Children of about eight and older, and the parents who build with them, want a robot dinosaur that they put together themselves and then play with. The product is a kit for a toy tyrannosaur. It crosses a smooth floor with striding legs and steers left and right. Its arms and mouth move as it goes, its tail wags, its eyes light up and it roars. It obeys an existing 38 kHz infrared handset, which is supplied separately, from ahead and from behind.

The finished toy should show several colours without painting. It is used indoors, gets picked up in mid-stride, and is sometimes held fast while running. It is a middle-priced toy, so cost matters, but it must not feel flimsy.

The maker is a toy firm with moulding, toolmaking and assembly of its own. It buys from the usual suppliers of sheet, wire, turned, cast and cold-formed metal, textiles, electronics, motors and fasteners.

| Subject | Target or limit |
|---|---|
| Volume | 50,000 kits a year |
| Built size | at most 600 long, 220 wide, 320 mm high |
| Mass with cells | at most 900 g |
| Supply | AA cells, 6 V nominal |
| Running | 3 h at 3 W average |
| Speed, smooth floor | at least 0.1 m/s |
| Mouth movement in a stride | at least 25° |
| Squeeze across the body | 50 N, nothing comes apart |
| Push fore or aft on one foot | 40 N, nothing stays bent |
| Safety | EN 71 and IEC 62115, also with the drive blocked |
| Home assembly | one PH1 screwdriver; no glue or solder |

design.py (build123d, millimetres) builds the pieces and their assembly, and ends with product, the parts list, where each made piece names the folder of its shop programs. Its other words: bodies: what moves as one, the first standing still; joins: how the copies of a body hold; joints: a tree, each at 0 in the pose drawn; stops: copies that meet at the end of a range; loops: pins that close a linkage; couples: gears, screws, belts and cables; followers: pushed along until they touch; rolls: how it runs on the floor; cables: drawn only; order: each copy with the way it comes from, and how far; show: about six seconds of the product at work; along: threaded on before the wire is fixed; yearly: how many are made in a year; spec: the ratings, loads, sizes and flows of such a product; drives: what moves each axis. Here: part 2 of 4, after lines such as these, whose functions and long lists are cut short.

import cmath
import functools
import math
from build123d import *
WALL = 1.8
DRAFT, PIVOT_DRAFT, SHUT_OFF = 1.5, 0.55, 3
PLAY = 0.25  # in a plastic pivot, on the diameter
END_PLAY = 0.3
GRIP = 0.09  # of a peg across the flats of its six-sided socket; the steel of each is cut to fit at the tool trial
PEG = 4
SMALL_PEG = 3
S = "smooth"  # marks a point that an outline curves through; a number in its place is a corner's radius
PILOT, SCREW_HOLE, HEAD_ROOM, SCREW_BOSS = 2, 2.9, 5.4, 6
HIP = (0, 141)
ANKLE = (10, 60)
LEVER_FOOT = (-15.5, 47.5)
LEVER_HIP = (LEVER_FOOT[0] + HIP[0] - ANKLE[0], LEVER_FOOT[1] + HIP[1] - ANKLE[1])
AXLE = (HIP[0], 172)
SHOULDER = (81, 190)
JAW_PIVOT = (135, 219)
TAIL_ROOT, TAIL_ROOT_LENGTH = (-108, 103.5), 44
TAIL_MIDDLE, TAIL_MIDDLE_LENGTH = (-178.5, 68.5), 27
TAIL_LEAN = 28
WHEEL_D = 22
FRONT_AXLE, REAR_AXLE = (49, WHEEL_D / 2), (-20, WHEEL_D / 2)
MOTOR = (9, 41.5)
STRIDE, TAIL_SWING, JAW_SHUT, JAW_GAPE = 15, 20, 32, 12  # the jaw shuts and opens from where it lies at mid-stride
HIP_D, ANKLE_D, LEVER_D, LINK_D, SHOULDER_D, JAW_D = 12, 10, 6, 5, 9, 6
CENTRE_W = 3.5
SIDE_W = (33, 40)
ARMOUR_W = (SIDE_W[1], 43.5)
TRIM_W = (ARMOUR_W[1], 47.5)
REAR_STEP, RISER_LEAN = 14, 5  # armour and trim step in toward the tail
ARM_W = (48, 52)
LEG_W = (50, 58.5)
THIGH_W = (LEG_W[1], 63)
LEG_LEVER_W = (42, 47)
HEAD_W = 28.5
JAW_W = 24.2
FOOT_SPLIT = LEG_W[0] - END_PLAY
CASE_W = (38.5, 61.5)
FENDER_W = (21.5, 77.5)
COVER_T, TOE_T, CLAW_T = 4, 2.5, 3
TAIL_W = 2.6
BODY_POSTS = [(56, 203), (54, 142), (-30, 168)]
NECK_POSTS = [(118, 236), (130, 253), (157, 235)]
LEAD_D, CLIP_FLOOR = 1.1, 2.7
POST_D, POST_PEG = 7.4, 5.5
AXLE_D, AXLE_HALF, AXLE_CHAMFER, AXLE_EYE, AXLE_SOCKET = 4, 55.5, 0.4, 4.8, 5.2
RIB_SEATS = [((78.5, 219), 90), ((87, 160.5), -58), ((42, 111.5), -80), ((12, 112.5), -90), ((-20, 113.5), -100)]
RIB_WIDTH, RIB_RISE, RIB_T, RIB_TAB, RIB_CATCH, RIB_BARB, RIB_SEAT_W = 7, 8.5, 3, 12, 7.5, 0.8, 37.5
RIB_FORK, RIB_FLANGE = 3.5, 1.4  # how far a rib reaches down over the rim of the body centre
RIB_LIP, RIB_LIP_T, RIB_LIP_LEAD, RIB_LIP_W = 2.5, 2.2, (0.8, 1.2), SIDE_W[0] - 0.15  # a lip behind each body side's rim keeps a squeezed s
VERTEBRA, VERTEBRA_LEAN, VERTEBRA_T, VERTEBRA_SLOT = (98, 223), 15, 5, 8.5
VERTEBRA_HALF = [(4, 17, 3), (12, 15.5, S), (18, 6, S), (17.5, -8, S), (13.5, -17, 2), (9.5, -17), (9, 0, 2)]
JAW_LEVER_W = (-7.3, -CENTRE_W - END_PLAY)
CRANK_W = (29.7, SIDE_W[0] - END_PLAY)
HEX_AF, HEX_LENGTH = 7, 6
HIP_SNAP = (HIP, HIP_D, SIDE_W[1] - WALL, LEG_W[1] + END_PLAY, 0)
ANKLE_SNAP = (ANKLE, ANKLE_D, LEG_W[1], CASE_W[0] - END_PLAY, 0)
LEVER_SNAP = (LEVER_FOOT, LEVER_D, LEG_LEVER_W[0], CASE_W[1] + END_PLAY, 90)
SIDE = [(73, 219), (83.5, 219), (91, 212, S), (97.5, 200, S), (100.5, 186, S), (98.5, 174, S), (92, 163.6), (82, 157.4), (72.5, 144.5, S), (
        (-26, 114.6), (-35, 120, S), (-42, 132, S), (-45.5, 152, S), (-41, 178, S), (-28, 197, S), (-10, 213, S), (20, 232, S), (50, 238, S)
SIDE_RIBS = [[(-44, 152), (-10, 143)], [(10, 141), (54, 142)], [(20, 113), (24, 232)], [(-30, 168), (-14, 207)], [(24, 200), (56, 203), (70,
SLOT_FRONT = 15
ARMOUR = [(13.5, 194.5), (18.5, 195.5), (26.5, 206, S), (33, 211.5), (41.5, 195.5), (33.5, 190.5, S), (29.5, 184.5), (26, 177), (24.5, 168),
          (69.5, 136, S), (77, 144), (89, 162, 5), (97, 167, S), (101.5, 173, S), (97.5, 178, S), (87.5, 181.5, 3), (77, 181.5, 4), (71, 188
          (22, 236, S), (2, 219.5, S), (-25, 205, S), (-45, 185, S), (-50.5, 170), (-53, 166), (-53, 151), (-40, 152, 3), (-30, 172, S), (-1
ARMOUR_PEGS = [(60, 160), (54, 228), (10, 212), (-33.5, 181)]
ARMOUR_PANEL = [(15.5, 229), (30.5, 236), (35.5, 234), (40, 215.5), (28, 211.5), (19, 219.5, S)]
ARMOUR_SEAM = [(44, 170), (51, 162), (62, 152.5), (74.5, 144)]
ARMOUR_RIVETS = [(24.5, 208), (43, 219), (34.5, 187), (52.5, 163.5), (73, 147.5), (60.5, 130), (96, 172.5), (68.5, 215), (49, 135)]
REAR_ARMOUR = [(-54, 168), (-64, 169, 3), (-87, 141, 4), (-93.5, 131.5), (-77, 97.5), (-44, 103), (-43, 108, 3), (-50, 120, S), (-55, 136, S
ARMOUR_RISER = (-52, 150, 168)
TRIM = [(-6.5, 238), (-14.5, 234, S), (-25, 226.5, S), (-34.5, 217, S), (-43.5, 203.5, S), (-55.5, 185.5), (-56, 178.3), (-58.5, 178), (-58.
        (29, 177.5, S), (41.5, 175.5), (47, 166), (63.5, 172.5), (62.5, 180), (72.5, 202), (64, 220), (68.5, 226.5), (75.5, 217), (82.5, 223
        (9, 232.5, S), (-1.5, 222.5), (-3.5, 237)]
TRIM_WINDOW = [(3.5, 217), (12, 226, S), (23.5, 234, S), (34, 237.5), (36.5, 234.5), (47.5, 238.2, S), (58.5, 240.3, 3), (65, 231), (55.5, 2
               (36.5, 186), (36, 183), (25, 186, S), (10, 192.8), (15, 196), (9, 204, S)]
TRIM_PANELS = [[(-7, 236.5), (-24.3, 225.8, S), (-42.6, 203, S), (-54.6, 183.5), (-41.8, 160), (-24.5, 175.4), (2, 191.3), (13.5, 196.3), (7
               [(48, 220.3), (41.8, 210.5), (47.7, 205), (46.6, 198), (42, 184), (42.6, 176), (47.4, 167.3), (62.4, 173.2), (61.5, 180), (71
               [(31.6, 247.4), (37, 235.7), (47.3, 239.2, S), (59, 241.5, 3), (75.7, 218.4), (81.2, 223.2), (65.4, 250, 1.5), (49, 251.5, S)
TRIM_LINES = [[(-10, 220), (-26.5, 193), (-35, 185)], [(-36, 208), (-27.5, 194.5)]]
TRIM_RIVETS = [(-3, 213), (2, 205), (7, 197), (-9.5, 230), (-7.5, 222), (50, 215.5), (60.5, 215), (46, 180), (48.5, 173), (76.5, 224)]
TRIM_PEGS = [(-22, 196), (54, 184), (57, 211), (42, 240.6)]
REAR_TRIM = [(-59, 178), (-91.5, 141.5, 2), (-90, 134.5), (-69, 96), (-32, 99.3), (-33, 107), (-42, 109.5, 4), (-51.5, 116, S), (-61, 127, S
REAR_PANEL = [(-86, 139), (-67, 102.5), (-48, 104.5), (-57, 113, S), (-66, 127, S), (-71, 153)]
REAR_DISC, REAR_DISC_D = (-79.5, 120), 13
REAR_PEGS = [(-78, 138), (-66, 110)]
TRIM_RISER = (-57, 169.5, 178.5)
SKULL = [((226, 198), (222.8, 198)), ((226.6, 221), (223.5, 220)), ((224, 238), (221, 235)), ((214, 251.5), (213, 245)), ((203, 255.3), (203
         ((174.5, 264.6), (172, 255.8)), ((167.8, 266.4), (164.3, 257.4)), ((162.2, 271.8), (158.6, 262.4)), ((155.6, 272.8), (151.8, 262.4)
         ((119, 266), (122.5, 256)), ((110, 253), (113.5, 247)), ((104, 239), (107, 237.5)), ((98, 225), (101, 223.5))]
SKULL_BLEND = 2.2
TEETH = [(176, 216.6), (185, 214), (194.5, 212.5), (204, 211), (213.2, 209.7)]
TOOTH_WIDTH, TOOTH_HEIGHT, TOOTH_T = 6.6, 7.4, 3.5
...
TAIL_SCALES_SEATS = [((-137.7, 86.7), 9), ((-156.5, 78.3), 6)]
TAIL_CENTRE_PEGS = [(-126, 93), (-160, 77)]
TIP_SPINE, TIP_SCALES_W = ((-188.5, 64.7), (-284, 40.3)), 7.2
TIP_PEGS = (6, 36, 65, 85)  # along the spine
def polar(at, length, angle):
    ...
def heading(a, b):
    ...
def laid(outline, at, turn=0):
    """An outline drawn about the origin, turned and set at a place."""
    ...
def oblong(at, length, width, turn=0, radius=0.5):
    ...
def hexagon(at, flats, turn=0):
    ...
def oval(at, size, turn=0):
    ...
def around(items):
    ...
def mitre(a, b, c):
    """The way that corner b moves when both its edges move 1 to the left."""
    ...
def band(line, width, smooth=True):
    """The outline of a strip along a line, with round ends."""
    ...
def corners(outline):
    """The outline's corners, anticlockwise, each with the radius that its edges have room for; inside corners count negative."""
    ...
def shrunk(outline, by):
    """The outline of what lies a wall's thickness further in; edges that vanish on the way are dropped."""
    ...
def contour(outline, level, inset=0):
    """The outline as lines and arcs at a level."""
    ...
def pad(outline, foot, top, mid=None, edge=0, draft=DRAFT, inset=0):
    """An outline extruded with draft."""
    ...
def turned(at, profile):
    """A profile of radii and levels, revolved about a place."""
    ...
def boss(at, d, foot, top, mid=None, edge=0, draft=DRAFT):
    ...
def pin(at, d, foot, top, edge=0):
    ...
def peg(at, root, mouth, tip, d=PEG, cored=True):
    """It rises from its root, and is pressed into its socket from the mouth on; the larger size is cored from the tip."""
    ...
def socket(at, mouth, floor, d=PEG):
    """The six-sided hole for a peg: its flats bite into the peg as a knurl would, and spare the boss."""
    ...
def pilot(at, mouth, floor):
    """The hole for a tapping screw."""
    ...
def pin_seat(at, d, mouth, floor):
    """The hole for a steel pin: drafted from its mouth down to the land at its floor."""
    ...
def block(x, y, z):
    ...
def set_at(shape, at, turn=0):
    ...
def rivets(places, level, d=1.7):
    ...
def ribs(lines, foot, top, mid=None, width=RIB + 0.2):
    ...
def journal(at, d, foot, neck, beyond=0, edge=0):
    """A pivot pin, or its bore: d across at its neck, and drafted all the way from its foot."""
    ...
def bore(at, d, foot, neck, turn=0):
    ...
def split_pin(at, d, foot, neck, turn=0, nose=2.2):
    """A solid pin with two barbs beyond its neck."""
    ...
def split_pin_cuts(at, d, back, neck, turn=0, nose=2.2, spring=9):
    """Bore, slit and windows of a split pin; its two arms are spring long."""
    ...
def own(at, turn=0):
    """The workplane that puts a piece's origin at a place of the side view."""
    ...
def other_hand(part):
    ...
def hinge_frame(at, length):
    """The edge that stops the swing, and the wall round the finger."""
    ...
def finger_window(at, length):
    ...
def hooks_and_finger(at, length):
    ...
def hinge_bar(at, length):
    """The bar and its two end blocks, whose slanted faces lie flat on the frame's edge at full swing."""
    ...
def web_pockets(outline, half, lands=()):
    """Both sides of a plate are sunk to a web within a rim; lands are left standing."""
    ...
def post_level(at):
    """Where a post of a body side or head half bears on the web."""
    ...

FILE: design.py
def make_rib():
    """An arch across the body: X across, Y outward from the body sides' edges. Its two tabs click into them, its two lips hold them apart, and its fork braces the body centre."""
    w, top, low, fork = RIB_SEAT_W + 0.05, RIB_RISE + RIB_T, RIB_RISE - RIB_FORK, CENTRE_W + 0.05
    dish = [(fork + RIB_FLANGE, low + RIB_FLANGE), (13, low + RIB_FLANGE - 0.6, S), (24.5, 2.7, S), (28.5, 1.6), (29.5, 3.5), (25.8, 6, S), (13.3, top - RIB_FLANGE - 0.6, S), (fork + RIB_FLANGE, top - RIB_FLANGE - 0.1)]
    lip = [(RIB_LIP_W - RIB_LIP_T, 0, 0.8), (RIB_LIP_W - RIB_LIP_T, -RIB_LIP, 0.4), (RIB_LIP_W - RIB_LIP_LEAD[0], -RIB_LIP, 0.4), (RIB_LIP_W, RIB_LIP_LEAD[1] - RIB_LIP, 0.4), (RIB_LIP_W, 0, 0.2)]
    half = [(fork, RIB_RISE, 0.2), (fork, low, 0.8), (13, low - 0.6, S), (24, 1.3, S), *lip, (w, 0, 0.2), (w, -RIB_CATCH, 0.15), (w - RIB_BARB, -RIB_CATCH, 0.15), (w - RIB_BARB, -RIB_CATCH - 1, 0.2), (w + 0.4, -RIB_TAB, 0.3), (w + 1.9, -RIB_TAB, 0.4), (w + 1.9, 2.4, 2.5),
            (33, 3, 3), (26.3, 7.3, S), (13.5, top - 0.6, S)]
    arch = [*half, (4, top, 30)]
    with BuildPart() as part:
        add(pad(arch + [(-p[0], *p[1:]) for p in arch[::-1]], -RIB_WIDTH / 2, RIB_WIDTH / 2, mid=0, draft=0.8))
        add([pad([(side * p[0], *p[1:]) for p in dish], way * (RIB_WIDTH / 2 + 0.1), way * WALL / 2) for side in (1, -1) for way in (1, -1)], mode=Mode.SUBTRACT)
        with BuildSketch(Plane.YZ):
            with Locations((0, 0)):
                Rectangle(2 * RIB_TAB + 2, RIB_WIDTH + 2)
            SlotOverall(2 * RIB_TAB - 0.4, RIB_WIDTH + 0.2, mode=Mode.SUBTRACT)
            Rectangle(2 * RIB_TAB + 2, RIB_WIDTH + 2, align=(Align.MIN, Align.CENTER), mode=Mode.SUBTRACT)
        extrude(amount=45, both=True, mode=Mode.SUBTRACT)
    return part.part


def make_neck_vertebra():
    """X across, Y up; its slot grips the rim of the body centre's neck."""
    half = [*VERTEBRA_HALF, (CENTRE_W + 0.4, 0, 0.5), (CENTRE_W + 0.1, VERTEBRA_SLOT - 3, 1)]
    outline = half + [(-p[0], *p[1:]) for p in half[::-1]]
    dish = [(5.6, 14.8), (11, 13.6, S), (16, 5.5, S), (15.6, -7.5, S), (12.6, -14.5), (11.4, -14.5), (11, 1.8, 2), (5.6, 1.8)]
    grip = CENTRE_W - GRIP / 2
    with BuildPart() as part:
        add(pad(outline, -VERTEBRA_T / 2, VERTEBRA_T / 2, mid=0))
        add([pad([(side * p[0], *p[1:]) for p in dish], way * 2.6, way * WALL / 2) for side in (1, -1) for way in (1, -1)], mode=Mode.SUBTRACT)
        add([block((-grip, grip), (0, VERTEBRA_SLOT), (-3, 3)), pad(oblong((0, 12.7), 7.4, 4.6), -3, 3, mid=0, draft=-1)], mode=Mode.SUBTRACT)
    return part.part


def slot_rear():
    """Where the axle meets the rear end of its slot at full stride."""
    travel = (AXLE[1] - HIP[1]) * math.sin(math.radians(STRIDE))
    yaw = math.asin(travel / (LEG_W[0] + 2.8))
    return AXLE[0] - SIDE_W[1] * math.tan(yaw) - AXLE_D / 2 / math.cos(yaw) - 0.03


def make_right_body_side():
    inner, face = SIDE_W
    back = face - WALL
    slot = oblong(((slot_rear() + SLOT_FRONT) / 2, AXLE[1] - 0.55), SLOT_FRONT - slot_rear(), AXLE_D + 1.7, radius=1.2)
    with BuildPart(own(HIP)) as part:
        add(pad(SIDE, inner, face, edge=1))
        add(pad(shrunk(SIDE, WALL), inner - 0.1, back), mode=Mode.SUBTRACT)
        add(ribs(SIDE_RIBS, back + 0.2, inner + 1.5))
        add([boss(p, POST_D + 0.6, back + 0.2, post_level(p), draft=0.6) for p in BODY_POSTS] + [boss(p, PEG + 2 * WALL, back + 0.2, inner) for p in ARMOUR_PEGS])
        add([pad(oblong(polar(at, -RIB_TAB / 2 - 1.4, turn), RIB_TAB + 1.4, RIB_WIDTH + 3.6, turn, 1), back + 0.2, RIB_SEAT_W - WALL) for at, turn in RIB_SEATS])
        add([boss(SHOULDER, SHOULDER_D + 2 * WALL + 0.5, inner, ARM_W[0] - END_PLAY, mid=back, draft=0.7), split_pin(*HIP_SNAP), journal(LEVER_HIP, LEVER_D, face, LEG_LEVER_W[1], 0.8, edge=0.5)])
        add([pad(oblong(polar(at, -RIB_TAB / 2 + 0.4, turn), RIB_TAB + 1.6, RIB_WIDTH + 0.4, turn, 0.8), face + 0.1, RIB_SEAT_W) for at, turn in RIB_SEATS], mode=Mode.SUBTRACT)
        add([pad(oblong(polar(at, -RIB_CATCH - 1.9, turn), 4, RIB_WIDTH + 0.15, turn, 0.2), RIB_SEAT_W + 0.1, inner, draft=0.7) for at, turn in RIB_SEATS], mode=Mode.SUBTRACT)
        add([socket(p, post_level(p), post_level(p) + POST_PEG + 1) for p in BODY_POSTS] + [boss(p, 5.4, face + 0.1, post_level(p) + POST_PEG + 1, draft=0.6) for p in BODY_POSTS], mode=Mode.SUBTRACT)
        add([*(socket(p, face, inner + 1.5) for p in ARMOUR_PEGS), bore(SHOULDER, SHOULDER_D, ARM_W[0], CRANK_W[1]), pad(slot, back - 0.1, face + 0.1, mid=face, draft=-1)], mode=Mode.SUBTRACT)
        add([*split_pin_cuts(*HIP_SNAP, spring=16), boss(LEVER_HIP, LEVER_D - 2.8, back - 0.1, LEG_LEVER_W[1] - 0.6)], mode=Mode.SUBTRACT)
    return part.part


def make_left_body_side():
    return other_hand(make_right_body_side())


def riser(place, low, high):
    """The leaning wall by which a plate steps in toward the tail."""
    x, bottom, top = place
    lean = math.tan(math.radians(RISER_LEAN))
    rows = ((low, x - lean * REAR_STEP - WALL - 0.2, x - lean * REAR_STEP, -0.4), (low + REAR_STEP, x - WALL - 0.2, x, -0.06), (high, x - WALL, x - 0.1, 0))
    return Solid.make_loft([Wire.make_polygon([(a, bottom + d, z), (b, bottom + d, z), (b, top - d, z), (a, top - d, z)]) for z, a, b, d in rows], ruled=True)


def make_right_body_armour():
    back, face = ARMOUR_W
    rear_back, rear_face = back - REAR_STEP, face - REAR_STEP
    with BuildPart(own(HIP)) as part:
        add([pad(ARMOUR, back, face, edge=0.7), pad(REAR_ARMOUR, rear_back, rear_face, edge=0.7), riser(ARMOUR_RISER, rear_back, face - 0.7)])
        add([pad(shrunk(ARMOUR, WALL), back - 0.1, face - WALL), pad(shrunk(REAR_ARMOUR, WALL + 1), rear_back - 0.1, rear_face - WALL)], mode=Mode.SUBTRACT)
        add([boss(p, SMALL_PEG + 3, face - 1, back) for p in TRIM_PEGS] + [boss(p, SMALL_PEG + 3, rear_face - 1, rear_back) for p in REAR_PEGS] + [peg(p, face - 1, back, back - 5) for p in ARMOUR_PEGS])
        add([socket(p, face, back - 1, SMALL_PEG) for p in TRIM_PEGS] + [socket(p, rear_face, rear_back - 1, SMALL_PEG) for p in REAR_PEGS], mode=Mode.SUBTRACT)
        add([pad(ARMOUR_PANEL, face + 0.1, face - 0.4), pad(band(ARMOUR_SEAM, 1), face + 0.1, face - 0.4)], mode=Mode.SUBTRACT)
        add(rivets(ARMOUR_RIVETS, face) + rivets([(-55.5, 125)], rear_face))
    return part.part


def make_left_body_armour():
    return other_hand(make_right_body_armour())


def make_right_body_trim():
    back, top = TRIM_W
    face = back + 2.6
    rear_back, rear_face = back - REAR_STEP, face - REAR_STEP
    with BuildPart(own(HIP)) as part:
        add([pad(TRIM, back, face, edge=0.5), pad(REAR_TRIM, rear_back, rear_face, edge=0.5), riser(TRIM_RISER, rear_back, face - 0.5)])
        add(pad(TRIM_WINDOW, back - 0.1, face + 0.1, draft=-4), mode=Mode.SUBTRACT)
        add([pad(p, face - 0.2, top, edge=0.6) for p in TRIM_PANELS] + [boss(REAR_DISC, REAR_DISC_D, rear_back, top - REAR_STEP, edge=0.6)])
        add([pad(shrunk(p, 3), top + 0.1, top - 0.5) for p in TRIM_PANELS] + [pad(shrunk(p, 1.6), back - 0.1, top - 0.5 - WALL) for p in TRIM_PANELS], mode=Mode.SUBTRACT)
        add([pad(REAR_PANEL, rear_face + 0.1, rear_face - 0.5).cut(pin(REAR_DISC, REAR_DISC_D + 3, 20, 50)), boss(REAR_DISC, REAR_DISC_D - 4, rear_back - 0.1, rear_back + 1.8), *(pad(band(line, 1, False), top, top - 0.8) for line in TRIM_LINES)], mode=Mode.SUBTRACT)
        add([peg(p, top - 1.5, back, ARMOUR_W[0] + 0.2, SMALL_PEG) for p in TRIM_PEGS] + [peg(p, rear_back + 0.5, rear_back, ARMOUR_W[0] - REAR_STEP + 0.2, SMALL_PEG) for p in REAR_PEGS] + rivets(TRIM_RIVETS, top - 0.55))
    return part.part


def make_left_body_trim():
    return other_hand(make_right_body_trim())


# Head
def skull(wall=0):
    """Half the head as a vault from the seam to the flat cheek; with a wall, the room inside."""
    sections = []
    for t in (0, 0.25, 0.5, 0.75, 1):
        level = t * (HEAD_W - wall)
        rise = level / HEAD_W
        share, rate = 0.1 * rise + 0.9 * rise ** 2.3, (0.1 + 2.07 * rise ** 1.3) / HEAD_W
        row = [complex(*a) + (complex(*b) - complex(*a)) * share for a, b in SKULL]
        ways = [row[min(k + 1, len(row) - 1)] - row[max(k - 1, 0)] for k in range(len(row))]
        row = [p + 1j * way / abs(way) * wall * math.hypot(1, rate * math.dist(*pair)) for p, way, pair in zip(row, ways, SKULL)]
        points = [Vector(p.real, p.imag, level) for p in row]
        chin = Vector(points[-1].X, 190 - wall, level), Vector(points[0].X, 190 - wall, level)
        steps = [0]
        for a, b in zip(SKULL, SKULL[1:]):
            steps.append(steps[-1] + math.dist(a[0], b[0]))
        sections.append(Wire([Edge.make_spline(points, parameters=steps), *Wire.make_polygon([points[-1], *chin, points[0]], close=False).edges()]))
    vault = Solid.make_loft(sections)
    return vault if wall else vault.fillet(SKULL_BLEND, [vault.edges().group_by(Axis.Z)[-1].sort_by(SortBy.LENGTH)[-1]])


def cheek():
    return pad(CHEEK, -1, HEAD_W + 1, mid=HEAD_W + 1, draft=-2.5)


def sensor_opening():
    """The half slot in the snout for the sensor's nose."""
    x, z = SENSOR
    slot = pad(oblong((0, 0), SENSOR_SIZE[0] + 0.5, SENSOR_SIZE[1] + 0.5, radius=SENSOR_SIZE[1] / 2), 0, 11, draft=0)
    return slot.moved(Plane((x + 6, z, 0), x_dir=(0, 0, 1), z_dir=(1, 0, 0)).location)


def eye_screws():
    return [polar(EYE, way * EYE_SCREWS, EYE_TURN) for way in (1, -1)]


def make_right_head_half():
    back = HEAD_W - WALL
    sensor_w = SENSOR_BOX[0] / 2 + 0.2
    lip = [(170, 200), (170, 219.8), (186, 215.6), (218, 211), (218, 200)]
    eye, nostril = oval(EYE, EYE_SIZE, EYE_TURN), oval(NOSTRIL, NOSTRIL_SIZE, NOSTRIL_TURN)
    with BuildPart(own(JAW_PIVOT)) as part:
        add(skull())
        add(skull(WALL).cut(pad(lip, back + 1, HEAD_W - TOOTH_T)), mode=Mode.SUBTRACT)
        add(cheek(), mode=Mode.INTERSECT)
        add([boss(p, POST_D, back + 0.2, post_level(p), draft=0.6) for p in NECK_POSTS] + [boss(SENSOR, POST_D, back + 0.2, sensor_w)] + [boss(p, SCREW_BOSS, back + 0.2, EYE_SUPPORT_W) for p in eye_screws()]
            + [boss(p, SMALL_PEG + 3.2, back + 0.2, back - 4) for p in MASK_PEGS] + [pad(nostril, back + 0.2, back - NOSTRIL_DEPTH + 0.4, draft=20, inset=-0.8)])
        add([boss(JAW_PIVOT, JAW_D + 4, back + 0.2, JAW_W), journal(JAW_PIVOT, JAW_D, back, JAW_W - 1, 3.5, edge=0.5), journal(JAW_STOP, JAW_STOP_D, back + 0.2, JAW_W, 4, edge=0.5)])
        add([socket(p, post_level(p), back) for p in NECK_POSTS] + [socket(SENSOR, sensor_w, back - 0.6), boss(JAW_PIVOT, JAW_D - 2.4, JAW_W - 4.6, back), boss(JAW_STOP, JAW_STOP_D - 3, JAW_W - 4.1, back)] + [pilot(p, EYE_SUPPORT_W, back) for p in eye_screws()]
            + [socket(p, HEAD_W, back - 2.6, SMALL_PEG) for p in MASK_PEGS], mode=Mode.SUBTRACT)
        add([pad(eye, back - 0.1, HEAD_W + 0.1, draft=-3, inset=-0.1), pad(eye, HEAD_W + 0.1, HEAD_W - 1.1, draft=55, inset=-EYE_FLARE), pad(nostril, HEAD_W + 0.1, HEAD_W - NOSTRIL_DEPTH, draft=35), sensor_opening()], mode=Mode.SUBTRACT)
        add([pad([(x - 1.6, z - 0.2, 0.3), (x - 0.3, z - 3.4, 0.3), (x + 1.4, z - 0.6, 0.3)], HEAD_W - TOOTH_T - 0.1, back) for x, z in TEETH], mode=Mode.SUBTRACT)
    return part.part


def make_left_head_half():
    return other_hand(make_right_head_half())


def make_right_head_armour():
    back, face = MASK_W
    field = face - 0.9
    with BuildPart(own(JAW_PIVOT)) as part:
        add([pad(MASK, back, face, edge=0.5), *(pad(band(line, 2.6), back, face - 1.5, edge=0.5) for line in MASK_STRUTS)])
        add(turned(JAW_PIVOT, [(0, back), (MASK_DISC_D / 2, back), (MASK_DISC_D / 2 - 0.1, face - 0.5), (MASK_DISC_D / 2 - 0.6, face), (8, face), (7.7, face - 0.4), (6, face + 0.7), (3, face + 1.6), (0, face + 1.8)]))
        add([pad(shrunk(MASK, 1.5), face + 0.1, field), pad(shrunk(MASK, 1.6), back - 0.1, field - WALL), turned(JAW_PIVOT, [(0, back - 0.1), (7.8, back - 0.1), (7.6, face - 2.4), (3, face - 0.4), (0, face - 0.2)])], mode=Mode.SUBTRACT)
        add([peg(p, field - 1, back, back - 4, SMALL_PEG) for p in MASK_PEGS] + rivets(MASK_RIVETS, field, 2.2) + [pad(band(line, 1.2), field - 0.2, face - 0.2) for line in MASK_VENTS])
    return part.part


def make_left_head_armour():
    return other_hand(make_right_head_armour())


def make_eye():
    """A milky lens with a flange; Z is 0 on the inner face of the head."""
    a, b = EYE_SIZE[0] / 2, EYE_SIZE[1] / 2
    with BuildPart() as part:
        for rows, mode in ((((0, 0), (1.8, 0.35), (3.2, 1.4), (4.1, 3.4)), Mode.ADD), (((-1.3, 1.3), (1.3, 1.7), (2.2, 2.6), (2.8, 4)), Mode.SUBTRACT)):
            if mode == Mode.ADD:
                add(pad(oval((0, 0), (2 * a + 2.6, 2 * b + 2.6)), -1.2, 0))
            for level, inset in rows:
                with BuildSketch(Plane.XY.offset(level)):
                    Ellipse(a - 1.3 * inset, b - inset)
            loft(mode=mode)
        add(boss((0, 0), PUPIL_D, 3.2, 4.5, edge=0.4))
    return part.part


def make_eye_support():
    """It bridges two bosses, presses the eye's flange and holds the LED."""
    reach = HEAD_W - WALL - 1.2 - EYE_SUPPORT_W
    ends = [(way * EYE_SCREWS, 0) for way in (1, -1)]
    ring = oval((0, 0), (EYE_SIZE[0] + 2.4, EYE_SIZE[1] + 2.4))
    with BuildPart() as part:
        add([pad(band(ends, 6.6), -WALL, 0), pad(ring, -WALL, reach)])
        add(pad(shrunk(ring, 1.4), reach + 0.1, 0), mode=Mode.SUBTRACT)
        add([pad(hexagon((0, 0), 3 - GRIP), -3, 1, draft=0), *(pin(p, SCREW_HOLE, -3, 1) for p in ends)], mode=Mode.SUBTRACT)
    return part.part


def jaw_wedge(half, lean):
    """All that lies within a half width, which grows by lean along the jaw's moulding direction."""
    low, high = polar(JAW_PIVOT, -45, JAW_PULL), polar(JAW_PIVOT, 30, JAW_PULL)
    rate = math.tan(math.radians(lean))
    section = [(*polar(p, 100, JAW_PULL + 90), way * (half + rate * rise)) for p, rise, way in ((low, -20, 1), (high, 55, 1), (high, 55, -1), (low, -20, -1))]
    return Solid.extrude(Face(Wire.make_polygon(section)), (*polar((0, 0), -200, JAW_PULL + 90), 0))


def jaw_notch():
    """The slot in the back of the jaw that clears the neck, and in which the large lever's end lies; it widens toward the top, and is deeper under the neck for the open jaw."""
    section = [(110, z, w + way * gap) for z, gap, w, way in ((JAW_NOTCH, 0.6, JAW_LEVER_W[0], -1), (JAW_NOTCH, 0.6, -CENTRE_W, -1), (NECK_NOTCH, 0.5, -CENTRE_W, -1), (NECK_NOTCH, 0.5, CENTRE_W, 1), (222, 1.3, CENTRE_W, 1), (222, 1.3, JAW_LEVER_W[0], -1))]
    return Solid.extrude(Face(Wire.make_polygon(section)), (12, 0, 0))


def jaw_body(outline, half, lean):
    """An outline between the jaw's two sides, with its edges rounded."""
    body = (Solid.extrude(Face(contour(outline, -half - 2)), (0, 0, 2 * half + 4)) & jaw_wedge(half, lean)).solid()
    return body.fillet(JAW_BLEND, [edge for k in (0, -1) for edge in body.faces().sort_by(Axis.Z)[k].edges()])


def make_jaw():
    trough = [(115.8, 228, 3), (115.8, JAW_PIVOT[1] + 0.2, 20), (118.2, 208.2, S), (125.8, 196.8, S), (136.8, 189, S), (154, 183.2, S), (168.2, 178.2, S), (181.3, 171.6, S), (191, 166.4, S), (195.2, 166.8, 2), (197, 169.1, 0.6),
              (208, 161.7, 3), (208, 185, 3), (140, 232, 3)]
    hull = [(114, 229, 3), *JAW_FLOOR, (199.1, 169.3, 10), (204, 183.4, 3), (140, 231, 3)]
    with BuildPart(own(JAW_PIVOT, JAW_PULL - 90)) as part:
        add(jaw_body(hull, JAW_W, -0.7))
        add(pad([(100, JAW_PIVOT[1]), (100, 150), (210, 150), (210, 175.5), *JAW_EDGE], -JAW_W - 1, JAW_W + 1, draft=0), mode=Mode.INTERSECT)
        add([jaw_body(trough, JAW_W - 2.5, 0.7), pin(JAW_PIVOT, JAW_D + PLAY, -30, 30), jaw_notch()], mode=Mode.SUBTRACT)
    return part.part


def sensor_holes():
    return [(k * SENSOR_PITCH, 0) for k in (-1, 0, 1)]


def sensor_room(grow=0):
    return oblong((0, -SENSOR_DROP), *(size - 2 * SENSOR_WALL + grow for size in SENSOR_BOX), radius=1)

def make_sensor_housing_front():
    """Z points out of the snout, X across. The receiver stands just behind its mouth; emitter and detector each have a tube down to the board."""
    rear, front = SENSOR_DEPTH
    nose, chin = SENSOR_NOSE - SENSOR[0], (0, SENSOR_WIRES + 1.4)
    *across_receiver, height = RECEIVER_ROOM
    with BuildPart() as part:
        add([pad(oblong((0, -SENSOR_DROP), *SENSOR_BOX, radius=2.5), rear, front, mid=0, edge=0.4, draft=0.7), pad(oblong((0, 0), *SENSOR_SIZE, radius=3.8), front - 0.5, nose, edge=0.5, draft=1),
             pad(oblong(chin, SENSOR_BOX[0] - 2.6, 8.2, radius=1.5), front - 0.5, front + 1.3, edge=0.3)])
        add([peg((0, 0), way * (SENSOR_BOX[0] / 2 - 1), way * (SENSOR_BOX[0] / 2 + 0.2), way * (SENSOR_BOX[0] / 2 + 5.2), cored=False).rotate(Axis.Y, 90) for way in (1, -1)])
        add([pad(sensor_room(), rear - 0.1, rear + 2.5, draft=0), pad(sensor_room(), rear + 2.5, SENSOR_FACE, draft=0.6), pad(oblong(chin, SENSOR_BOX[0] - 5.4, 5, radius=1), SENSOR_FACE - 0.1, front),
             pad(oblong((0, -across_receiver[1] / 2), across_receiver[0] - 0.4, 2), SENSOR_FACE - 0.1, front), pad(oblong((0, 0), *across_receiver), SENSOR_FACE - 0.1, SENSOR_FACE + height, draft=0.7)], mode=Mode.SUBTRACT)
        add([turned(p, [(0, SENSOR_FACE - 0.1), (SENSOR_TUBE / 2, SENSOR_FACE - 0.1), (SENSOR_TUBE / 2 + 0.05, SENSOR_FACE + height + 0.4), (SENSOR_MOUTH / 2, nose), (0, nose)]) for p in sensor_holes()], mode=Mode.SUBTRACT)
    return part.part


def sensor_lead_height():
    """Where the leads leave the housing, between its lower wall and the notch of its back."""
    return SENSOR_WALL - SENSOR_DROP - SENSOR_BOX[1] / 2 + 0.5


def make_sensor_housing_rear():
    """Two legs hold the board forward, and an open notch pinches the five leads."""
    rear, grip = SENSOR_DEPTH[0], sensor_lead_height() + 0.48
    with BuildPart() as part:
        add([pad(oblong((0, -SENSOR_DROP), SENSOR_BOX[0] - 0.2, SENSOR_BOX[1] - 0.2, radius=2.4), rear, rear - 1.6, edge=0.6), pad(sensor_room(GRIP), rear, rear + 2.4, draft=0, edge=0.25)])
        add([pad(oblong((0, 0.5 - SENSOR_DROP), SENSOR_BOX[0] - 5.6, SENSOR_BOX[1] - 6.6), rear + 2.5, rear + 0.1), pad(oblong((0, grip - 2), 11, 4), rear - 2, rear + 2.5, mid=rear, draft=-0.6)], mode=Mode.SUBTRACT)
        add([boss((way * 8.2, -4.5), 2.8, rear, SENSOR_FACE - SENSOR_BOARD_T, draft=1) for way in (1, -1)])
    return part.part


def make_sensor_board():
    with BuildPart() as part:
        with BuildSketch():
            with Locations((0, -SENSOR_DROP)):
                RectangleRounded(*SENSOR_BOARD, 1)
        extrude(amount=SENSOR_BOARD_T)
    return part.part


# Arms
def make_right_arm():
    back, face = ARM_W
    shank_end = CRANK_W[1] - HEX_LENGTH
    with BuildPart(own(SHOULDER)) as part:
        add(pad(ARM, back, face, edge=0.7))
        add(pad(shrunk(ARM, 1.6), back - 0.1, face - WALL), mode=Mode.SUBTRACT)
        add([boss(p, 7.4, face - 1, back) for p in (ELBOW, WRIST)] + [boss(SHOULDER, SHOULDER_D + 3.6, face - 1, back), journal(SHOULDER, SHOULDER_D, back, CRANK_W[1]), pad(hexagon(SHOULDER, HEX_AF + GRIP), CRANK_W[1], shank_end, draft=0.7, edge=0.4)])
        add([socket(SHOULDER, face, CRANK_W[1] + 1.5), boss(SHOULDER, HEX_AF - 3.6, shank_end - 0.1, CRANK_W[1] + 0.1), socket(ELBOW, face, back + 1, SMALL_PEG), pad(hexagon(WRIST, 3.6), face + 1, back - 1, draft=0)], mode=Mode.SUBTRACT)
    return part.part


def make_left_arm():
    return other_hand(make_right_arm())


def make_right_arm_armour():
    back = ARM_W[1]
    face, top = back + 3, back + 4.4
    with BuildPart(own(SHOULDER)) as part:
        add([pad(ARM_PLATE, back, face, edge=0.7), boss(ELBOW, 10.4, back, face + 0.3, edge=0.9), pad(PAULDRON, back, top, edge=1.6), pad(band([(81.3, 177), (83.6, 158)], 4.6), face - 0.5, face + 0.5, edge=0.4)])
        add([pad(shrunk(PAULDRON, 2), back - 0.1, top - 2.2), pad([(71.3, 198.3), (86, 200.3), (90, 196), (90.3, 191.8), (69.5, 189), (69.2, 194)], top + 0.1, top - 0.5),
             pad(band(ARM_SEAM, 1), face + 0.1, face - 0.3)], mode=Mode.SUBTRACT)
        add([peg(SHOULDER, top - 2, back, back - 5), peg(ELBOW, back + 1, back, back - 2.8, SMALL_PEG), *(pad(band(line, 1.2), top - 0.7, top) for line in ARM_VENTS), *rivets(ARM_RIVETS[:4], top - 0.1, 1.5), *rivets(ARM_RIVETS[4:], face, 1.5)])
    return part.part


def make_left_arm_armour():
    return other_hand(make_right_arm_armour())


def make_right_hand_claw():
    back = ARM_W[1]
    with BuildPart(own(WRIST)) as part:
        add([pad(HAND, back, back + 2.3, edge=0.5), pad(HAND_RIDGE, back + 1.5, back + 3, edge=0.25), boss(WRIST, 8.8, back, back + 3.3, edge=1.4)])
        add(pad(hexagon(WRIST, 3.6 + GRIP), back, ARM_W[0], draft=0, edge=0.3))
    return part.part


def make_left_hand_claw():
    return other_hand(make_right_hand_claw())


# Legs
def make_right_leg():
    inner, face = LEG_W
    back = face - WALL
    with BuildPart(own(HIP)) as part:
        add(pad(LEG, inner, face, edge=1.7))
        add([pad(shrunk(LEG, WALL), inner - 0.1, back, edge=0.6), *(boss(p, 3, face + 0.1, back - 2, draft=8) for p in LEG_NICKS)], mode=Mode.SUBTRACT)
        add(ribs(LEG_RIBS, back + 0.2, inner + 2.5))
        add([boss(p, PEG + 2 * WALL + 0.3, back + 0.2, inner + 1.2, edge=0.6) for p in LEG_SOCKETS] + [boss(AXLE, AXLE_SOCKET + 2 * WALL + 0.3, back + 0.2, inner + 0.6), boss(HIP, HIP_D + 2 * WALL + 1.1, back + 0.2, SIDE_W[1] + END_PLAY, draft=0.7)])
        add([split_pin(*ANKLE_SNAP), *ribs([[polar(ANKLE, 8.6, 90), polar(ANKLE, 9.2, -90)]], back + 0.2, inner, width=1.6)])
        add([*(socket(p, face, inner + 2.9) for p in LEG_SOCKETS), journal(AXLE, AXLE_SOCKET, inner, back), bore(*HIP_SNAP), *split_pin_cuts(*ANKLE_SNAP, spring=11.5)], mode=Mode.SUBTRACT)
    return part.part


def make_left_leg():
    return other_hand(make_right_leg())


def leg_trim_pegs(at=HIP, turn=LEG_TRIM_TURN):
    return [polar(at, LEG_TRIM_PEG[0], turn + way * LEG_TRIM_PEG[1]) for way in (1, -1)]


def dial(at, d, back, face):
    """A round boss with a raised rim and a raised middle."""
    r = d / 2
    return turned(at, [(0, back), (r, back), (r - 0.12, face - 0.5), (r - 0.6, face), (r - 1.7, face), (r - 2.3, face - 0.8), (5.4, face - 0.8), (4.6, face), (0, face)])


def make_right_thigh_armour():
    back, face = THIGH_W
    under = face - WALL
    discs = ((KNEE, KNEE_D, face + 0.5), (ANKLE, ANKLE_DISC_D, face + 2))
    stitches = [(x + (k * k - 5 * k) / 20, z + 1.85 * k) for x, z in THIGH_STITCHES for k in range(-(STITCH_COUNT // 2), STITCH_COUNT // 2 + 1)]
    with BuildPart(own(HIP)) as part:
        add([pad(THIGH, back, face, edge=1.8), pad(SHIN, back, back + 2.6, edge=0.9), *(dial(at, d, back, top) for at, d, top in discs), pad(band(SHIN_SPINE, 7), back + 2, back + 3.5, edge=0.4),
             *(pad(band(line, 1.5), back + 2, back + 3.4, edge=0.3) for line in SHIN_EDGES)])
        add(pad(oblong(THIGH_VENT, *THIGH_VENT_SIZE), face - 0.5, face + 3, draft=28))
        add([pad(shrunk(THIGH, WALL), back - 0.1, under, edge=0.6), *(boss(at, d - 2 * WALL, back - 0.1, top - 0.8 - WALL) for at, d, top in discs), pad(oblong(THIGH_VENT, 12.5, 9.5), under - 0.1, face + 0.9, draft=25)], mode=Mode.SUBTRACT)
        add([pad(THIGH_PANEL, face + 0.1, face - 0.5), turned(HIP, [(10.3, face + 0.1), (10.5, face - 0.5), (12.6, face - 0.5), (12.8, face + 0.1)]), pad(band(THIGH_ARC, 1.1), face + 0.1, face - 0.4),
             pad(oblong(THIGH_VENT, 10.6, 7.4), face + 3.1, face + 2.4)], mode=Mode.SUBTRACT)
        add([pad(oblong((THIGH_VENT[0] + (k - 1.5) * 2.4, THIGH_VENT[1]), 1.3, 6.2, radius=0.4), face + 2.2, face + 3.1) for k in range(4)] + rivets(THIGH_RIVETS, face, 2.4) + rivets(stitches, face, 1.4))
        add([peg(p, under + 0.2, back, back - 5) for p in LEG_SOCKETS] + [boss(p, SMALL_PEG + 3, under + 0.2, back) for p in leg_trim_pegs()])
        add([socket(p, face, back - 1, SMALL_PEG) for p in leg_trim_pegs()], mode=Mode.SUBTRACT)
    return part.part


def make_left_thigh_armour():
    return other_hand(make_right_thigh_armour())


def make_leg_trim():
    """An arc on a stem and hub, about the hip with its stem along Y; Z is 0 on the thigh armour."""
    inner, outer = LEG_TRIM_R
    turns = [90 + LEG_TRIM_SPAN * k / 3 for k in range(-3, 4)]
    arc = [(*polar((0, 0), r, a), 0.8 if k in (0, 6) else S) for r, way in ((outer, 1), (inner, -1)) for k, a in enumerate(turns[::way])]
    stem = [(-4, 0), (4, 0), (4.6, outer + 0.6), (-4.6, outer + 0.6)]
    with BuildPart() as part:
        add([pad(arc, 0, 2.9, edge=0.7), pad(stem, 0, 5, edge=0.7), boss((0, 0), 18, 0, 6.2, edge=0.9), boss((0, 0), 8.4, 6, 8.4, edge=0.6)])
        add([boss((0, 0), 14.2, -0.1, 4.3), boss((0, 0), 4.8, 4.2, 6.6), pad(oblong((0, 21.5), 4.6, 23), -0.1, 3.1)], mode=Mode.SUBTRACT)
        add([peg(p, 0.5, 0, -4.2, SMALL_PEG) for p in leg_trim_pegs((0, 0), 90)])
    return part.part


def make_right_leg_lever():
    inner, outer = LEG_LEVER_W
    groove = [polar(LEG_LEVER[0], 9, 95), *LEG_LEVER[2:-1], polar(LEG_LEVER[-1], 9, -38)]
    with BuildPart(own(LEVER_HIP)) as part:
        add([pad(band(LEG_LEVER, LEG_LEVER_WIDTH), inner, outer, edge=0.5), boss(LEVER_FOOT, EYE_D, inner, outer, edge=0.5), boss(LEVER_HIP, EYE_D - 1.4, SIDE_W[1] + END_PLAY, outer, mid=inner)])
        add([split_pin(*LEVER_SNAP, nose=3.5), pad(oblong(LEVER_FOOT, 9.6, 1.4), outer, FOOT_SPLIT - END_PLAY)])
        add([pad(band(groove, LEG_LEVER_WIDTH - 3.4), inner - 0.1, outer - WALL), bore(LEVER_HIP, LEVER_D, SIDE_W[1], outer), *split_pin_cuts(*LEVER_SNAP, nose=3.5)], mode=Mode.SUBTRACT)
    return part.part


def make_left_leg_lever():
    return other_hand(make_right_leg_lever())


# Feet
@functools.cache
def gear_centres():
    """The motor, the four compound gears and the front axle."""
    step, last = MODULE * sum(STAGES[0]) / 2, FINAL_MODULE * sum(STAGES[-1]) / 2
    centres = [MOTOR]
    for way in GEAR_WAYS:
        centres.append(polar(centres[-1], step, way))
    gap = math.dist(centres[-1], FRONT_AXLE)
    aside = math.degrees(math.acos((step ** 2 + gap ** 2 - last ** 2) / (2 * step * gap)))
    return [*centres, polar(centres[-1], step, heading(centres[-1], FRONT_AXLE) + aside), FRONT_AXLE]


def gear_turns():
    """How each gear of the right foot stands so that its teeth mesh with those before it."""
    centres, turns = gear_centres(), [0]
    for a, b, (pinion, teeth) in zip(centres, centres[1:], STAGES):
        way = heading(a, b)
        turns.append(way + 180 + 180 / teeth + (way - turns[-1]) * pinion / teeth)
    return turns


def fender(half):
    """The arch over the inner (0) or outer (1) wheels; it is open at its end, where the cover closes it."""
    face, end, way = CASE_W[half], FENDER_W[half], 2 * half - 1
    well = shrunk([(FENDER[0][0] + 0.3, -10), *((*p[:2], S) for p in FENDER), (FENDER[-1][0] - 5, -10)], WALL - 0.1)
    return pad([*FENDER, (12, 17)], face - way * 0.5, end, draft=0.6).cut(pad(well, end + way * 0.1, face, draft=0.6, inset=-0.15))


def cover_boss(at):
    """It hangs from the fender's arch."""
    r = PEG / 2 + WALL
    return laid([(-r, -r, r), (r, -r, r), (r, r + 0.3, 0.4), (-r, r + 0.3, 0.4)], at)


def motor_outline(grow, foot, top, mid=None, edge=0, draft=1):
    """The flatted round of a 130 motor, about the origin."""
    return boss((0, 0), MOTOR_D + 2 * grow, foot, top, mid, edge, draft) & pad(oblong((0, 0), MOTOR_FLATS + 2 * grow, 40), foot, top, mid, edge, draft)


def motor_screws(at=MOTOR):
    return [(at[0] + way * MOTOR_SCREWS, at[1]) for way in (1, -1)]


def axle_gear_levels():
    return GEAR_W + 4 * GEAR_STEP, GEAR_W + 4 * GEAR_STEP + FINAL_FACE


def foot_shell(half):
    """What both halves of a foot share: gear case, toe, fender, sockets for the cover, and the bearings of gears and axles."""
    face, end, way = CASE_W[half], FENDER_W[half], 2 * half - 1
    parting, back = face - way * TOE_T, face - way * WALL
    pins, axles = gear_centres()[1:5], (FRONT_AXLE, REAR_AXLE)
    reach = [GEAR_W + k * GEAR_STEP + (GEAR_STEP + width + 0.5 if half else -0.2) for k, width in enumerate([GEAR_FACE] * 3 + [FINAL_FACE])]
    pin_floor = sum(CASE_W) / 2 + way * (GEAR_PIN_LENGTH / 2 + 0.1)
    bearing, r = axle_gear_levels()[1] + AXLE_COLLAR[1] + END_PLAY + 0.2 if half else back + 2, (WHEEL_AXLE_D + PLAY - 0.05) / 2
    with BuildPart() as shell:
        add([pad(CASE, FOOT_SPLIT, face, mid=parting, draft=1), pad(TOE, parting, face), fender(half), *(boss(p, 2.6, FOOT_SPLIT, face, mid=parting, draft=1) for p in CASE_RIDGES)])
        add([pad(FENDER_STEP, face - way * 0.5, face + way * FENDER_STEP_W, draft=0.8), *(pad(cover_boss(p), face - way * 0.5, end, draft=0.6) for p in COVER_PEGS)])
        add(pad(shrunk(CASE, 1.6), FOOT_SPLIT - way * 0.1, back, draft=1), mode=Mode.SUBTRACT)
        add([boss(p, 4.4, back + way * 0.2, w, draft=0.6) for p, w in zip(pins, reach)] + [boss(p, WHEEL_AXLE_D + 3.2, back + way * 0.2, bearing) for p in axles])
        add([*(pad(hexagon(p, CLAW_PEG), parting - way, face + way, draft=0) for p in SMALL_CLAW_PEGS), *(socket(p, end, face + way * 0.5) for p in COVER_PEGS)], mode=Mode.SUBTRACT)
        add([turned(p, [(0, bearing), (r + 0.4, bearing), (r + 0.03, bearing + way * 0.4), (r, face), (0, face)]) for p in axles], mode=Mode.SUBTRACT)
        add([pin_seat(p, GEAR_PIN + 0.04, w - way * 0.1, pin_floor) for p, w in zip(pins, reach)], mode=Mode.SUBTRACT)
    return shell.part


def make_right_outer_foot():
    face = CASE_W[1]
    parting, back = face - TOE_T, face - WALL
    shell = foot_shell(1)
    with BuildPart(own(ANKLE)) as part:
        add(shell)
        add([pad(SKIRT, parting, face).cut(pad(shrunk(CASE, 1), 50, back + 0.1)), boss(LEVER_FOOT, 13, parting, face), boss(LEVER_FOOT, LEVER_D + 4, parting, FOOT_SPLIT), *ribs([[polar(LEVER_FOOT, 4, -40), polar(LEVER_FOOT, 8, -40)]], parting, FOOT_SPLIT + 1)])
        add([boss(p, SCREW_BOSS, FOOT_SPLIT, face, mid=parting) for p in FOOT_SCREWS] + [boss(p, SMALL_PEG + 3.4, back + 0.2, FOOT_SPLIT) for p in FOOT_PEGS])
        add([bore(*LEVER_SNAP), pad(FOOT_PANEL, face + 0.1, face - 0.4), *(pilot(p, FOOT_SPLIT, back) for p in FOOT_SCREWS), *(socket(p, FOOT_SPLIT, back - 0.3, SMALL_PEG) for p in FOOT_PEGS)], mode=Mode.SUBTRACT)
    return part.part


def make_left_outer_foot():
    return other_hand(make_right_outer_foot())


def make_right_inner_foot():
    face = CASE_W[0]
    parting, back, collar = face + TOE_T, face + WALL, face - MOTOR_COLLAR
    apron = [(-7, 38), (-6.5, 46, 3), (0, 52.5, 4), (20, 52.5, 4), (28, 44)]
    shell = foot_shell(0)
    with BuildPart(own(ANKLE)) as part:
        add(shell)
        add([pad(apron, parting, face).cut(pad(shrunk(CASE, 1), 50, back - 0.1)), boss(ANKLE, 17.6, FOOT_SPLIT, collar, mid=parting, edge=0.4, draft=1), set_at(motor_outline(1.7, face + 0.2, collar), MOTOR),
             *ribs([[(ANKLE[0], 47.6), (ANKLE[0], 52.5)]], parting, FOOT_SPLIT - 1.2, width=1.8)])
        add([boss(p, SCREW_BOSS + 0.2, face + 0.2, face - MOTOR_EAR, draft=1) for p in motor_screws()] + [boss(p, HEAD_ROOM + 2.8, FOOT_SPLIT, face, mid=parting, draft=1) for p in FOOT_SCREWS]
            + [peg(p, back - 0.2, FOOT_SPLIT, FOOT_SPLIT + 4, SMALL_PEG) for p in FOOT_PEGS])
        add([set_at(motor_outline(0.1, face, collar - 0.1, draft=-1), MOTOR), pin(MOTOR, 8.6, face - 1, back + 0.1), bore(*ANKLE_SNAP), boss(ANKLE, 13.4, collar - 0.1, face),
             *(pilot(p, face - MOTOR_EAR, face + 0.3) for p in motor_screws()), *(boss(p, HEAD_ROOM + 0.3, face - 0.1, FOOT_SPLIT - WALL, draft=1) for p in FOOT_SCREWS), *(pin(p, SCREW_HOLE, face, 55) for p in FOOT_SCREWS)], mode=Mode.SUBTRACT)
    return part.part


def make_left_inner_foot():
    return other_hand(make_right_inner_foot())


def foot_cover(outline, back, way, pegs, d):
    """The outer cover has an apron with a hub cap at each wheel."""
    face, axles = back + way * COVER_T, (FRONT_AXLE, REAR_AXLE)
    with BuildPart(own(ANKLE)) as part:
        add(pad(outline, back, face, edge=0.6))
        if way > 0:
            add([pad(APRON, back, back + 1.6, edge=0.4), *(boss(p, 6, back, face - 0.4, edge=0.8) for p in axles)])
            add([boss(p, 2.8, back - 0.1, face - 2) for p in axles], mode=Mode.SUBTRACT)
        add(pad(shrunk(outline, 1.6), back - way * 0.1, face - way * WALL), mode=Mode.SUBTRACT)
        add([peg(p, face - way, back, back - way * 6) for p in COVER_PEGS] + [boss(p, d + 3.2, face - way, back) for p in pegs])
        add([socket(p, face, back - 1, d) if way > 0 else socket(p, back, back - TOE_T - 0.08, d) for p in pegs], mode=Mode.SUBTRACT)
    return part.part


def make_right_outer_foot_cover():
    return foot_cover(COVER, FENDER_W[1], 1, LARGE_CLAW_PEGS, PEG)


def make_left_outer_foot_cover():
    return other_hand(make_right_outer_foot_cover())


def make_right_inner_foot_cover():
    return foot_cover(INNER_COVER, FENDER_W[0], -1, SMALL_CLAW_PEGS, CLAW_PEG)


def make_left_inner_foot_cover():
    return other_hand(make_right_inner_foot_cover())


def make_right_large_claw():
    back = FENDER_W[1] + COVER_T
    with BuildPart(own(LARGE_CLAW_PEGS[0])) as part:
        add(pad(LARGE_CLAW, back, back + CLAW_T, edge=0.7))
        add(pad([(5, 12), (17.6, 12), (16.8, 21), (15.5, 31), (5, 31)], back + CLAW_T + 0.1, back + CLAW_T - 0.7, draft=30), mode=Mode.SUBTRACT)
        add([peg(p, back + 2, back, back - 3.7) for p in LARGE_CLAW_PEGS])
    return part.part


def make_left_large_claw():
    return other_hand(make_right_large_claw())


def make_right_small_claw():
    """Z is 0 on its toe."""
    with BuildPart(own(SMALL_CLAW_PEGS[0])) as part:
        add(pad(SMALL_CLAW, 0, CLAW_T + 0.4, edge=0.7))
        add([peg(p, 0.5, 0, -TOE_T, CLAW_PEG) for p in SMALL_CLAW_PEGS])
    return part.part


def make_left_small_claw():
    return other_hand(make_right_small_claw())


def motor_lead_slot():
    """The way in for the leads, and the slit in the hood that pinches them as the cover goes on."""
    hood = MOTOR_LEADS - 5
    return pad(oblong((0, 12.4), 8.6, 8, radius=1), MOTOR_COLLAR - 1, hood, draft=SHUT_OFF).fuse(pad(oblong((0, 12.4), LEAD_D + 0.1, 6, radius=0.2), hood - 0.1, MOTOR_LEADS + LEAD_D + 0.3, draft=0.6))


def make_motor_cover():
    """About the motor's axis; Z runs inward from the gear case."""
    top, ears = MOTOR_LENGTH + 2, motor_screws((0, 0))
    flat, crown = MOTOR_FLATS / 2 + 1.9, MOTOR_D / 2 + 1.9
    shell = [(way * x, way * y, r) for way in (1, -1) for x, y, r in ((flat, -8.6, 4), (flat, 8.6, 4), (0, crown + 0.7, 12))]
    with BuildPart() as part:
        add(pad(shell, MOTOR_COLLAR, top, mid=MOTOR_EAR, draft=0.7))
        fillet(part.edges().group_by(Axis.Z)[-1], 2.4)
        add(boss((0, 0), 13.6, top - 0.5, top + 2.2))
        fillet(part.edges().group_by(Axis.Z)[-1], 1.4)
        add([pad(oblong((0, 12), 6.6, 5, radius=1.8), MOTOR_LEADS - 5.5, top - 1.2, edge=0.9), *(boss(p, HEAD_ROOM + 2.6, MOTOR_EAR, MOTOR_EAR + 6.5) for p in ears),
             pad(oblong((0, 0), 2 * MOTOR_SCREWS, 3), MOTOR_EAR, MOTOR_EAR + 4.5)])
        add([motor_outline(0.4, MOTOR_COLLAR - 0.1, MOTOR_LENGTH + 0.2, draft=0.7), boss((0, 0), 10.6, MOTOR_LENGTH, top + 0.6), motor_lead_slot(),
             *(boss(p, HEAD_ROOM + 0.1, MOTOR_EAR + 6.6, MOTOR_EAR + WALL, draft=1) for p in ears), *(pin(p, SCREW_HOLE, 0, 15) for p in ears)], mode=Mode.SUBTRACT)
    return part.part


def toothed(teeth, shift, foot, top, module=MODULE):
    """Involute teeth, 20 degrees, the first along X."""
    pitch = module * teeth / 2
    base, root, tip = pitch * math.cos(math.radians(20)), pitch + module * (shift - 1.25), pitch + module * (shift + 1)
    roll = lambda r: math.tan(math.acos(base / r)) - math.acos(base / r)
    half = lambda r: math.degrees((module * (math.pi / 2 + 2 * shift * math.tan(math.radians(20))) - BACKLASH / 2) / (2 * pitch) + roll(pitch) - roll(max(r, base)))
    spot = lambda r, k, way: (*polar((0, 0), r, 360 * k / teeth + way * half(r)), foot)
    start, edges = max(base, root + 0.1), []
    for k in range(teeth):
        edges += [Edge.make_line(spot(root, k, -1), spot(start, k, -1)), Edge.make_three_point_arc(*(spot(r, k, -1) for r in (start, (start + tip) / 2, tip))), Edge.make_line(spot(tip, k, -1), spot(tip, k, 1)),
                  Edge.make_three_point_arc(*(spot(r, k, 1) for r in (tip, (start + tip) / 2, start))), Edge.make_line(spot(start, k, 1), spot(root, k, 1)), Edge.make_line(spot(root, k, 1), spot(root, k + 1, -1))]
    return Solid.extrude(Face(Wire(edges, sequenced=True)), (0, 0, top - foot))


def make_motor_pinion():
    with BuildPart() as part:
        add(toothed(PINION_TEETH, SHIFT, 0, GEAR_FACE + 0.8))
        Hole((MOTOR_SHAFT - KNURL) / 2)
    return part.part


def make_compound_gear():
    with BuildPart() as part:
        add([toothed(WHEEL_TEETH, -SHIFT, 0, GEAR_FACE), toothed(PINION_TEETH, SHIFT, GEAR_FACE, GEAR_STEP + GEAR_FACE + 0.3)])
        Hole(GEAR_PIN / 2 + 0.06)
    return part.part


def make_final_gear():
    with BuildPart() as part:
        add([toothed(WHEEL_TEETH, -SHIFT, 0, GEAR_FACE), toothed(FINAL_TEETH, FINAL_SHIFT, GEAR_FACE, GEAR_STEP + FINAL_FACE + 0.3, FINAL_MODULE)])
        Hole(GEAR_PIN / 2 + 0.06)
    return part.part


def make_axle_gear():
    r = (WHEEL_AXLE_D - KNURL) / 2
    with BuildPart() as part:
        add(toothed(AXLE_TEETH, -FINAL_SHIFT, 0, FINAL_FACE, FINAL_MODULE))
        add(turned((0, 0), [(0, 0), (r, 0), (r, FINAL_FACE - 0.4), (r + 0.3, FINAL_FACE), (0, FINAL_FACE)]), mode=Mode.SUBTRACT)
    return part.part


def wheel_levels():
    """Where the hubs of a foot's inner and outer wheel begin."""
    return CASE_W[0] - END_PLAY, CASE_W[1] + END_PLAY


def wheel_axle_profile():
    """Radii and levels: the gear is pressed up to the collar, and each wheel up to the shoulder of a thinner end."""
    (inner, outer), collar = wheel_levels(), axle_gear_levels()[1]
    r, end, flange, length = WHEEL_AXLE_D / 2, AXLE_END_D / 2, AXLE_COLLAR[0] / 2, HUB_LENGTH - 0.5
    return [(0, inner - length), (end - 0.3, inner - length), (end, inner - length + 0.3), (end, inner), (r, inner), (r, collar), (flange, collar), (flange, collar + AXLE_COLLAR[1]), (r, collar + AXLE_COLLAR[1]),
            (r, outer), (end, outer), (end, outer + length - 0.3), (end - 0.3, outer + length), (0, outer + length)]


def make_wheel_axle():
    """Knurled under the wheels and the gear; no knurl passes through a bore but its own."""
    with BuildPart() as part:
        with BuildSketch(Plane.XZ):
            Polygon(*((r, level - sum(CASE_W) / 2) for r, level in wheel_axle_profile()), align=None)
        revolve(axis=Axis.Z)
    return part.part


def hub_bore():
    """Radii and levels of a hub's hole, down to its lead-in."""
    r = (AXLE_END_D - KNURL) / 2
    return (r, HUB_LENGTH), (r, 0.6), (r + 0.2, 0)


def rim_profile(less=0):
    """Radii and levels of the seat of a tyre, with the bead round its middle."""
    r, (height, width) = RIM_D / 2 - less, BEAD
    half = [(r - 0.05, WHEEL_WIDTH / 2), (r, width / 2 + 0.15), (r + height - 0.02, width / 2)]
    return [(x, TREAD_MIDDLE - z) for x, z in half] + [(r + height, TREAD_MIDDLE)] + [(x, TREAD_MIDDLE + z) for x, z in half[::-1]]


def make_wheel():
    """A dished rim; Z runs away from the gear case."""
    r = RIM_D / 2
    with BuildPart() as part:
        with BuildSketch(Plane.XZ):
            Polygon((2.9, 0), (3, 0.7), *rim_profile(), (r - 1.35, 0.7 + WHEEL_WIDTH), (r - 1.5, 2.3), (2.9, 2.3), (2.75, HUB_LENGTH), *hub_bore(), align=None)
        revolve(axis=Axis.Z)
    return part.part


def make_idle_wheel():
    """Hard and slippery, so that the heels slide sideways in a turn."""
    r, web = WHEEL_D / 2, HUB_LENGTH - WALL
    with BuildPart() as part:
        with BuildSketch(Plane.XZ) as section:
            Polygon((2.75, 0), (2.9, web), (r - 2.05, web), (r - 1.9, 0.7), (r - 0.08, 0.7), (r, (0.7 + HUB_LENGTH) / 2), (r - 0.08, HUB_LENGTH), *hub_bore(), align=None)
            fillet(section.vertices().group_by(Axis.X)[-2], 1.2)
        revolve(axis=Axis.Z)
    return part.part


def make_tyre():
    with BuildPart() as part:
        with BuildSketch(Plane.XZ) as section:
            Polygon((WHEEL_D / 2, 0.7), (WHEEL_D / 2, 0.7 + WHEEL_WIDTH), *rim_profile(TYRE_STRETCH / 2)[::-1], align=None)
            fillet(section.vertices().group_by(Axis.X)[-1], 1.2)
        revolve(axis=Axis.Z)
    return part.part


# Tail
def make_tail_centre():
    with BuildPart(own(TAIL_ROOT, TAIL_LEAN)) as part:
        add(pad(TAIL_CENTRE, -TAIL_W, TAIL_W, mid=0))
        add(web_pockets(TAIL_CENTRE, TAIL_W), mode=Mode.SUBTRACT)
        add([boss(p, PEG + 2 * WALL, WALL - TAIL_SCALES_W, TAIL_SCALES_W - WALL, mid=0) for p in TAIL_CENTRE_PEGS] + hinge_bar(TAIL_ROOT, TAIL_ROOT_LENGTH) + [hinge_frame(TAIL_MIDDLE, TAIL_MIDDLE_LENGTH)])
        add([finger_window(TAIL_MIDDLE, TAIL_MIDDLE_LENGTH), *(socket(p, way * (TAIL_SCALES_W - WALL), 0) for p in TAIL_CENTRE_PEGS for way in (1, -1))], mode=Mode.SUBTRACT)
        add(hooks_and_finger(TAIL_MIDDLE, TAIL_MIDDLE_LENGTH))
    return part.part


def tip_pegs():
    return [polar(TIP_SPINE[0], along, heading(*TIP_SPINE)) for along in TIP_PEGS]


def make_tail_tip():
    with BuildPart(own(TAIL_MIDDLE, TAIL_LEAN)) as part:
        add(pad(TAIL_TIP, -TAIL_W, TAIL_W, mid=0))
        add(web_pockets(TAIL_TIP, TAIL_W), mode=Mode.SUBTRACT)
        add([boss(p, SMALL_PEG + 3.2, WALL - TIP_SCALES_W, TIP_SCALES_W - WALL, mid=0) for p in tip_pegs()] + hinge_bar(TAIL_MIDDLE, TAIL_MIDDLE_LENGTH))
        add([socket(p, way * (TIP_SCALES_W - WALL), 0, SMALL_PEG) for p in tip_pegs() for way in (1, -1)], mode=Mode.SUBTRACT)
    return part.part

def roof(ridge, top):
    """All that lies under a flat ridge and its sloping sides."""
    rows = [p for p, _ in corners(ridge)]
    return Solid.make_loft([Wire.make_polygon([((b - out * mitre(a, b, c)).real, (b - out * mitre(a, b, c)).imag, top - out * 0.45) for a, b, c in around(rows)]) for out in (40, 0)], ruled=True)


def tip_ridge():
    return laid([(-8, -6), (120, -2.7), (120, 2.7), (-8, 6)], TIP_SPINE[0], heading(*TIP_SPINE))


def make_right_tail_armour():
    top = TAIL_SCALES_W
    with BuildPart(own(TAIL_ROOT, TAIL_LEAN)) as part:
        add(pad(TAIL_SCALES, 2, top + 1))
        add(roof(TAIL_SCALES_RIDGE, top), mode=Mode.INTERSECT)
        add([roof(TAIL_SCALES_RIDGE, top - WALL), *(pad(band(line, 1.1), top + 0.1, top - 0.4) for line in TAIL_SCALES_GROOVES), *(pad(oblong(at, size, size, TAIL_LEAN), top + 0.1, top - 0.3) for at, size in TAIL_SCALES_SEATS),
             *(pad(waist, top + 0.1, top - WAIST_DEPTH) for waist in TAIL_SCALES_WAISTS)], mode=Mode.SUBTRACT)
        add([peg(p, top - 1, top - WALL, top - WALL - 5.5) for p in TAIL_CENTRE_PEGS])
    return part.part


def make_left_tail_armour():
    return other_hand(make_right_tail_armour())
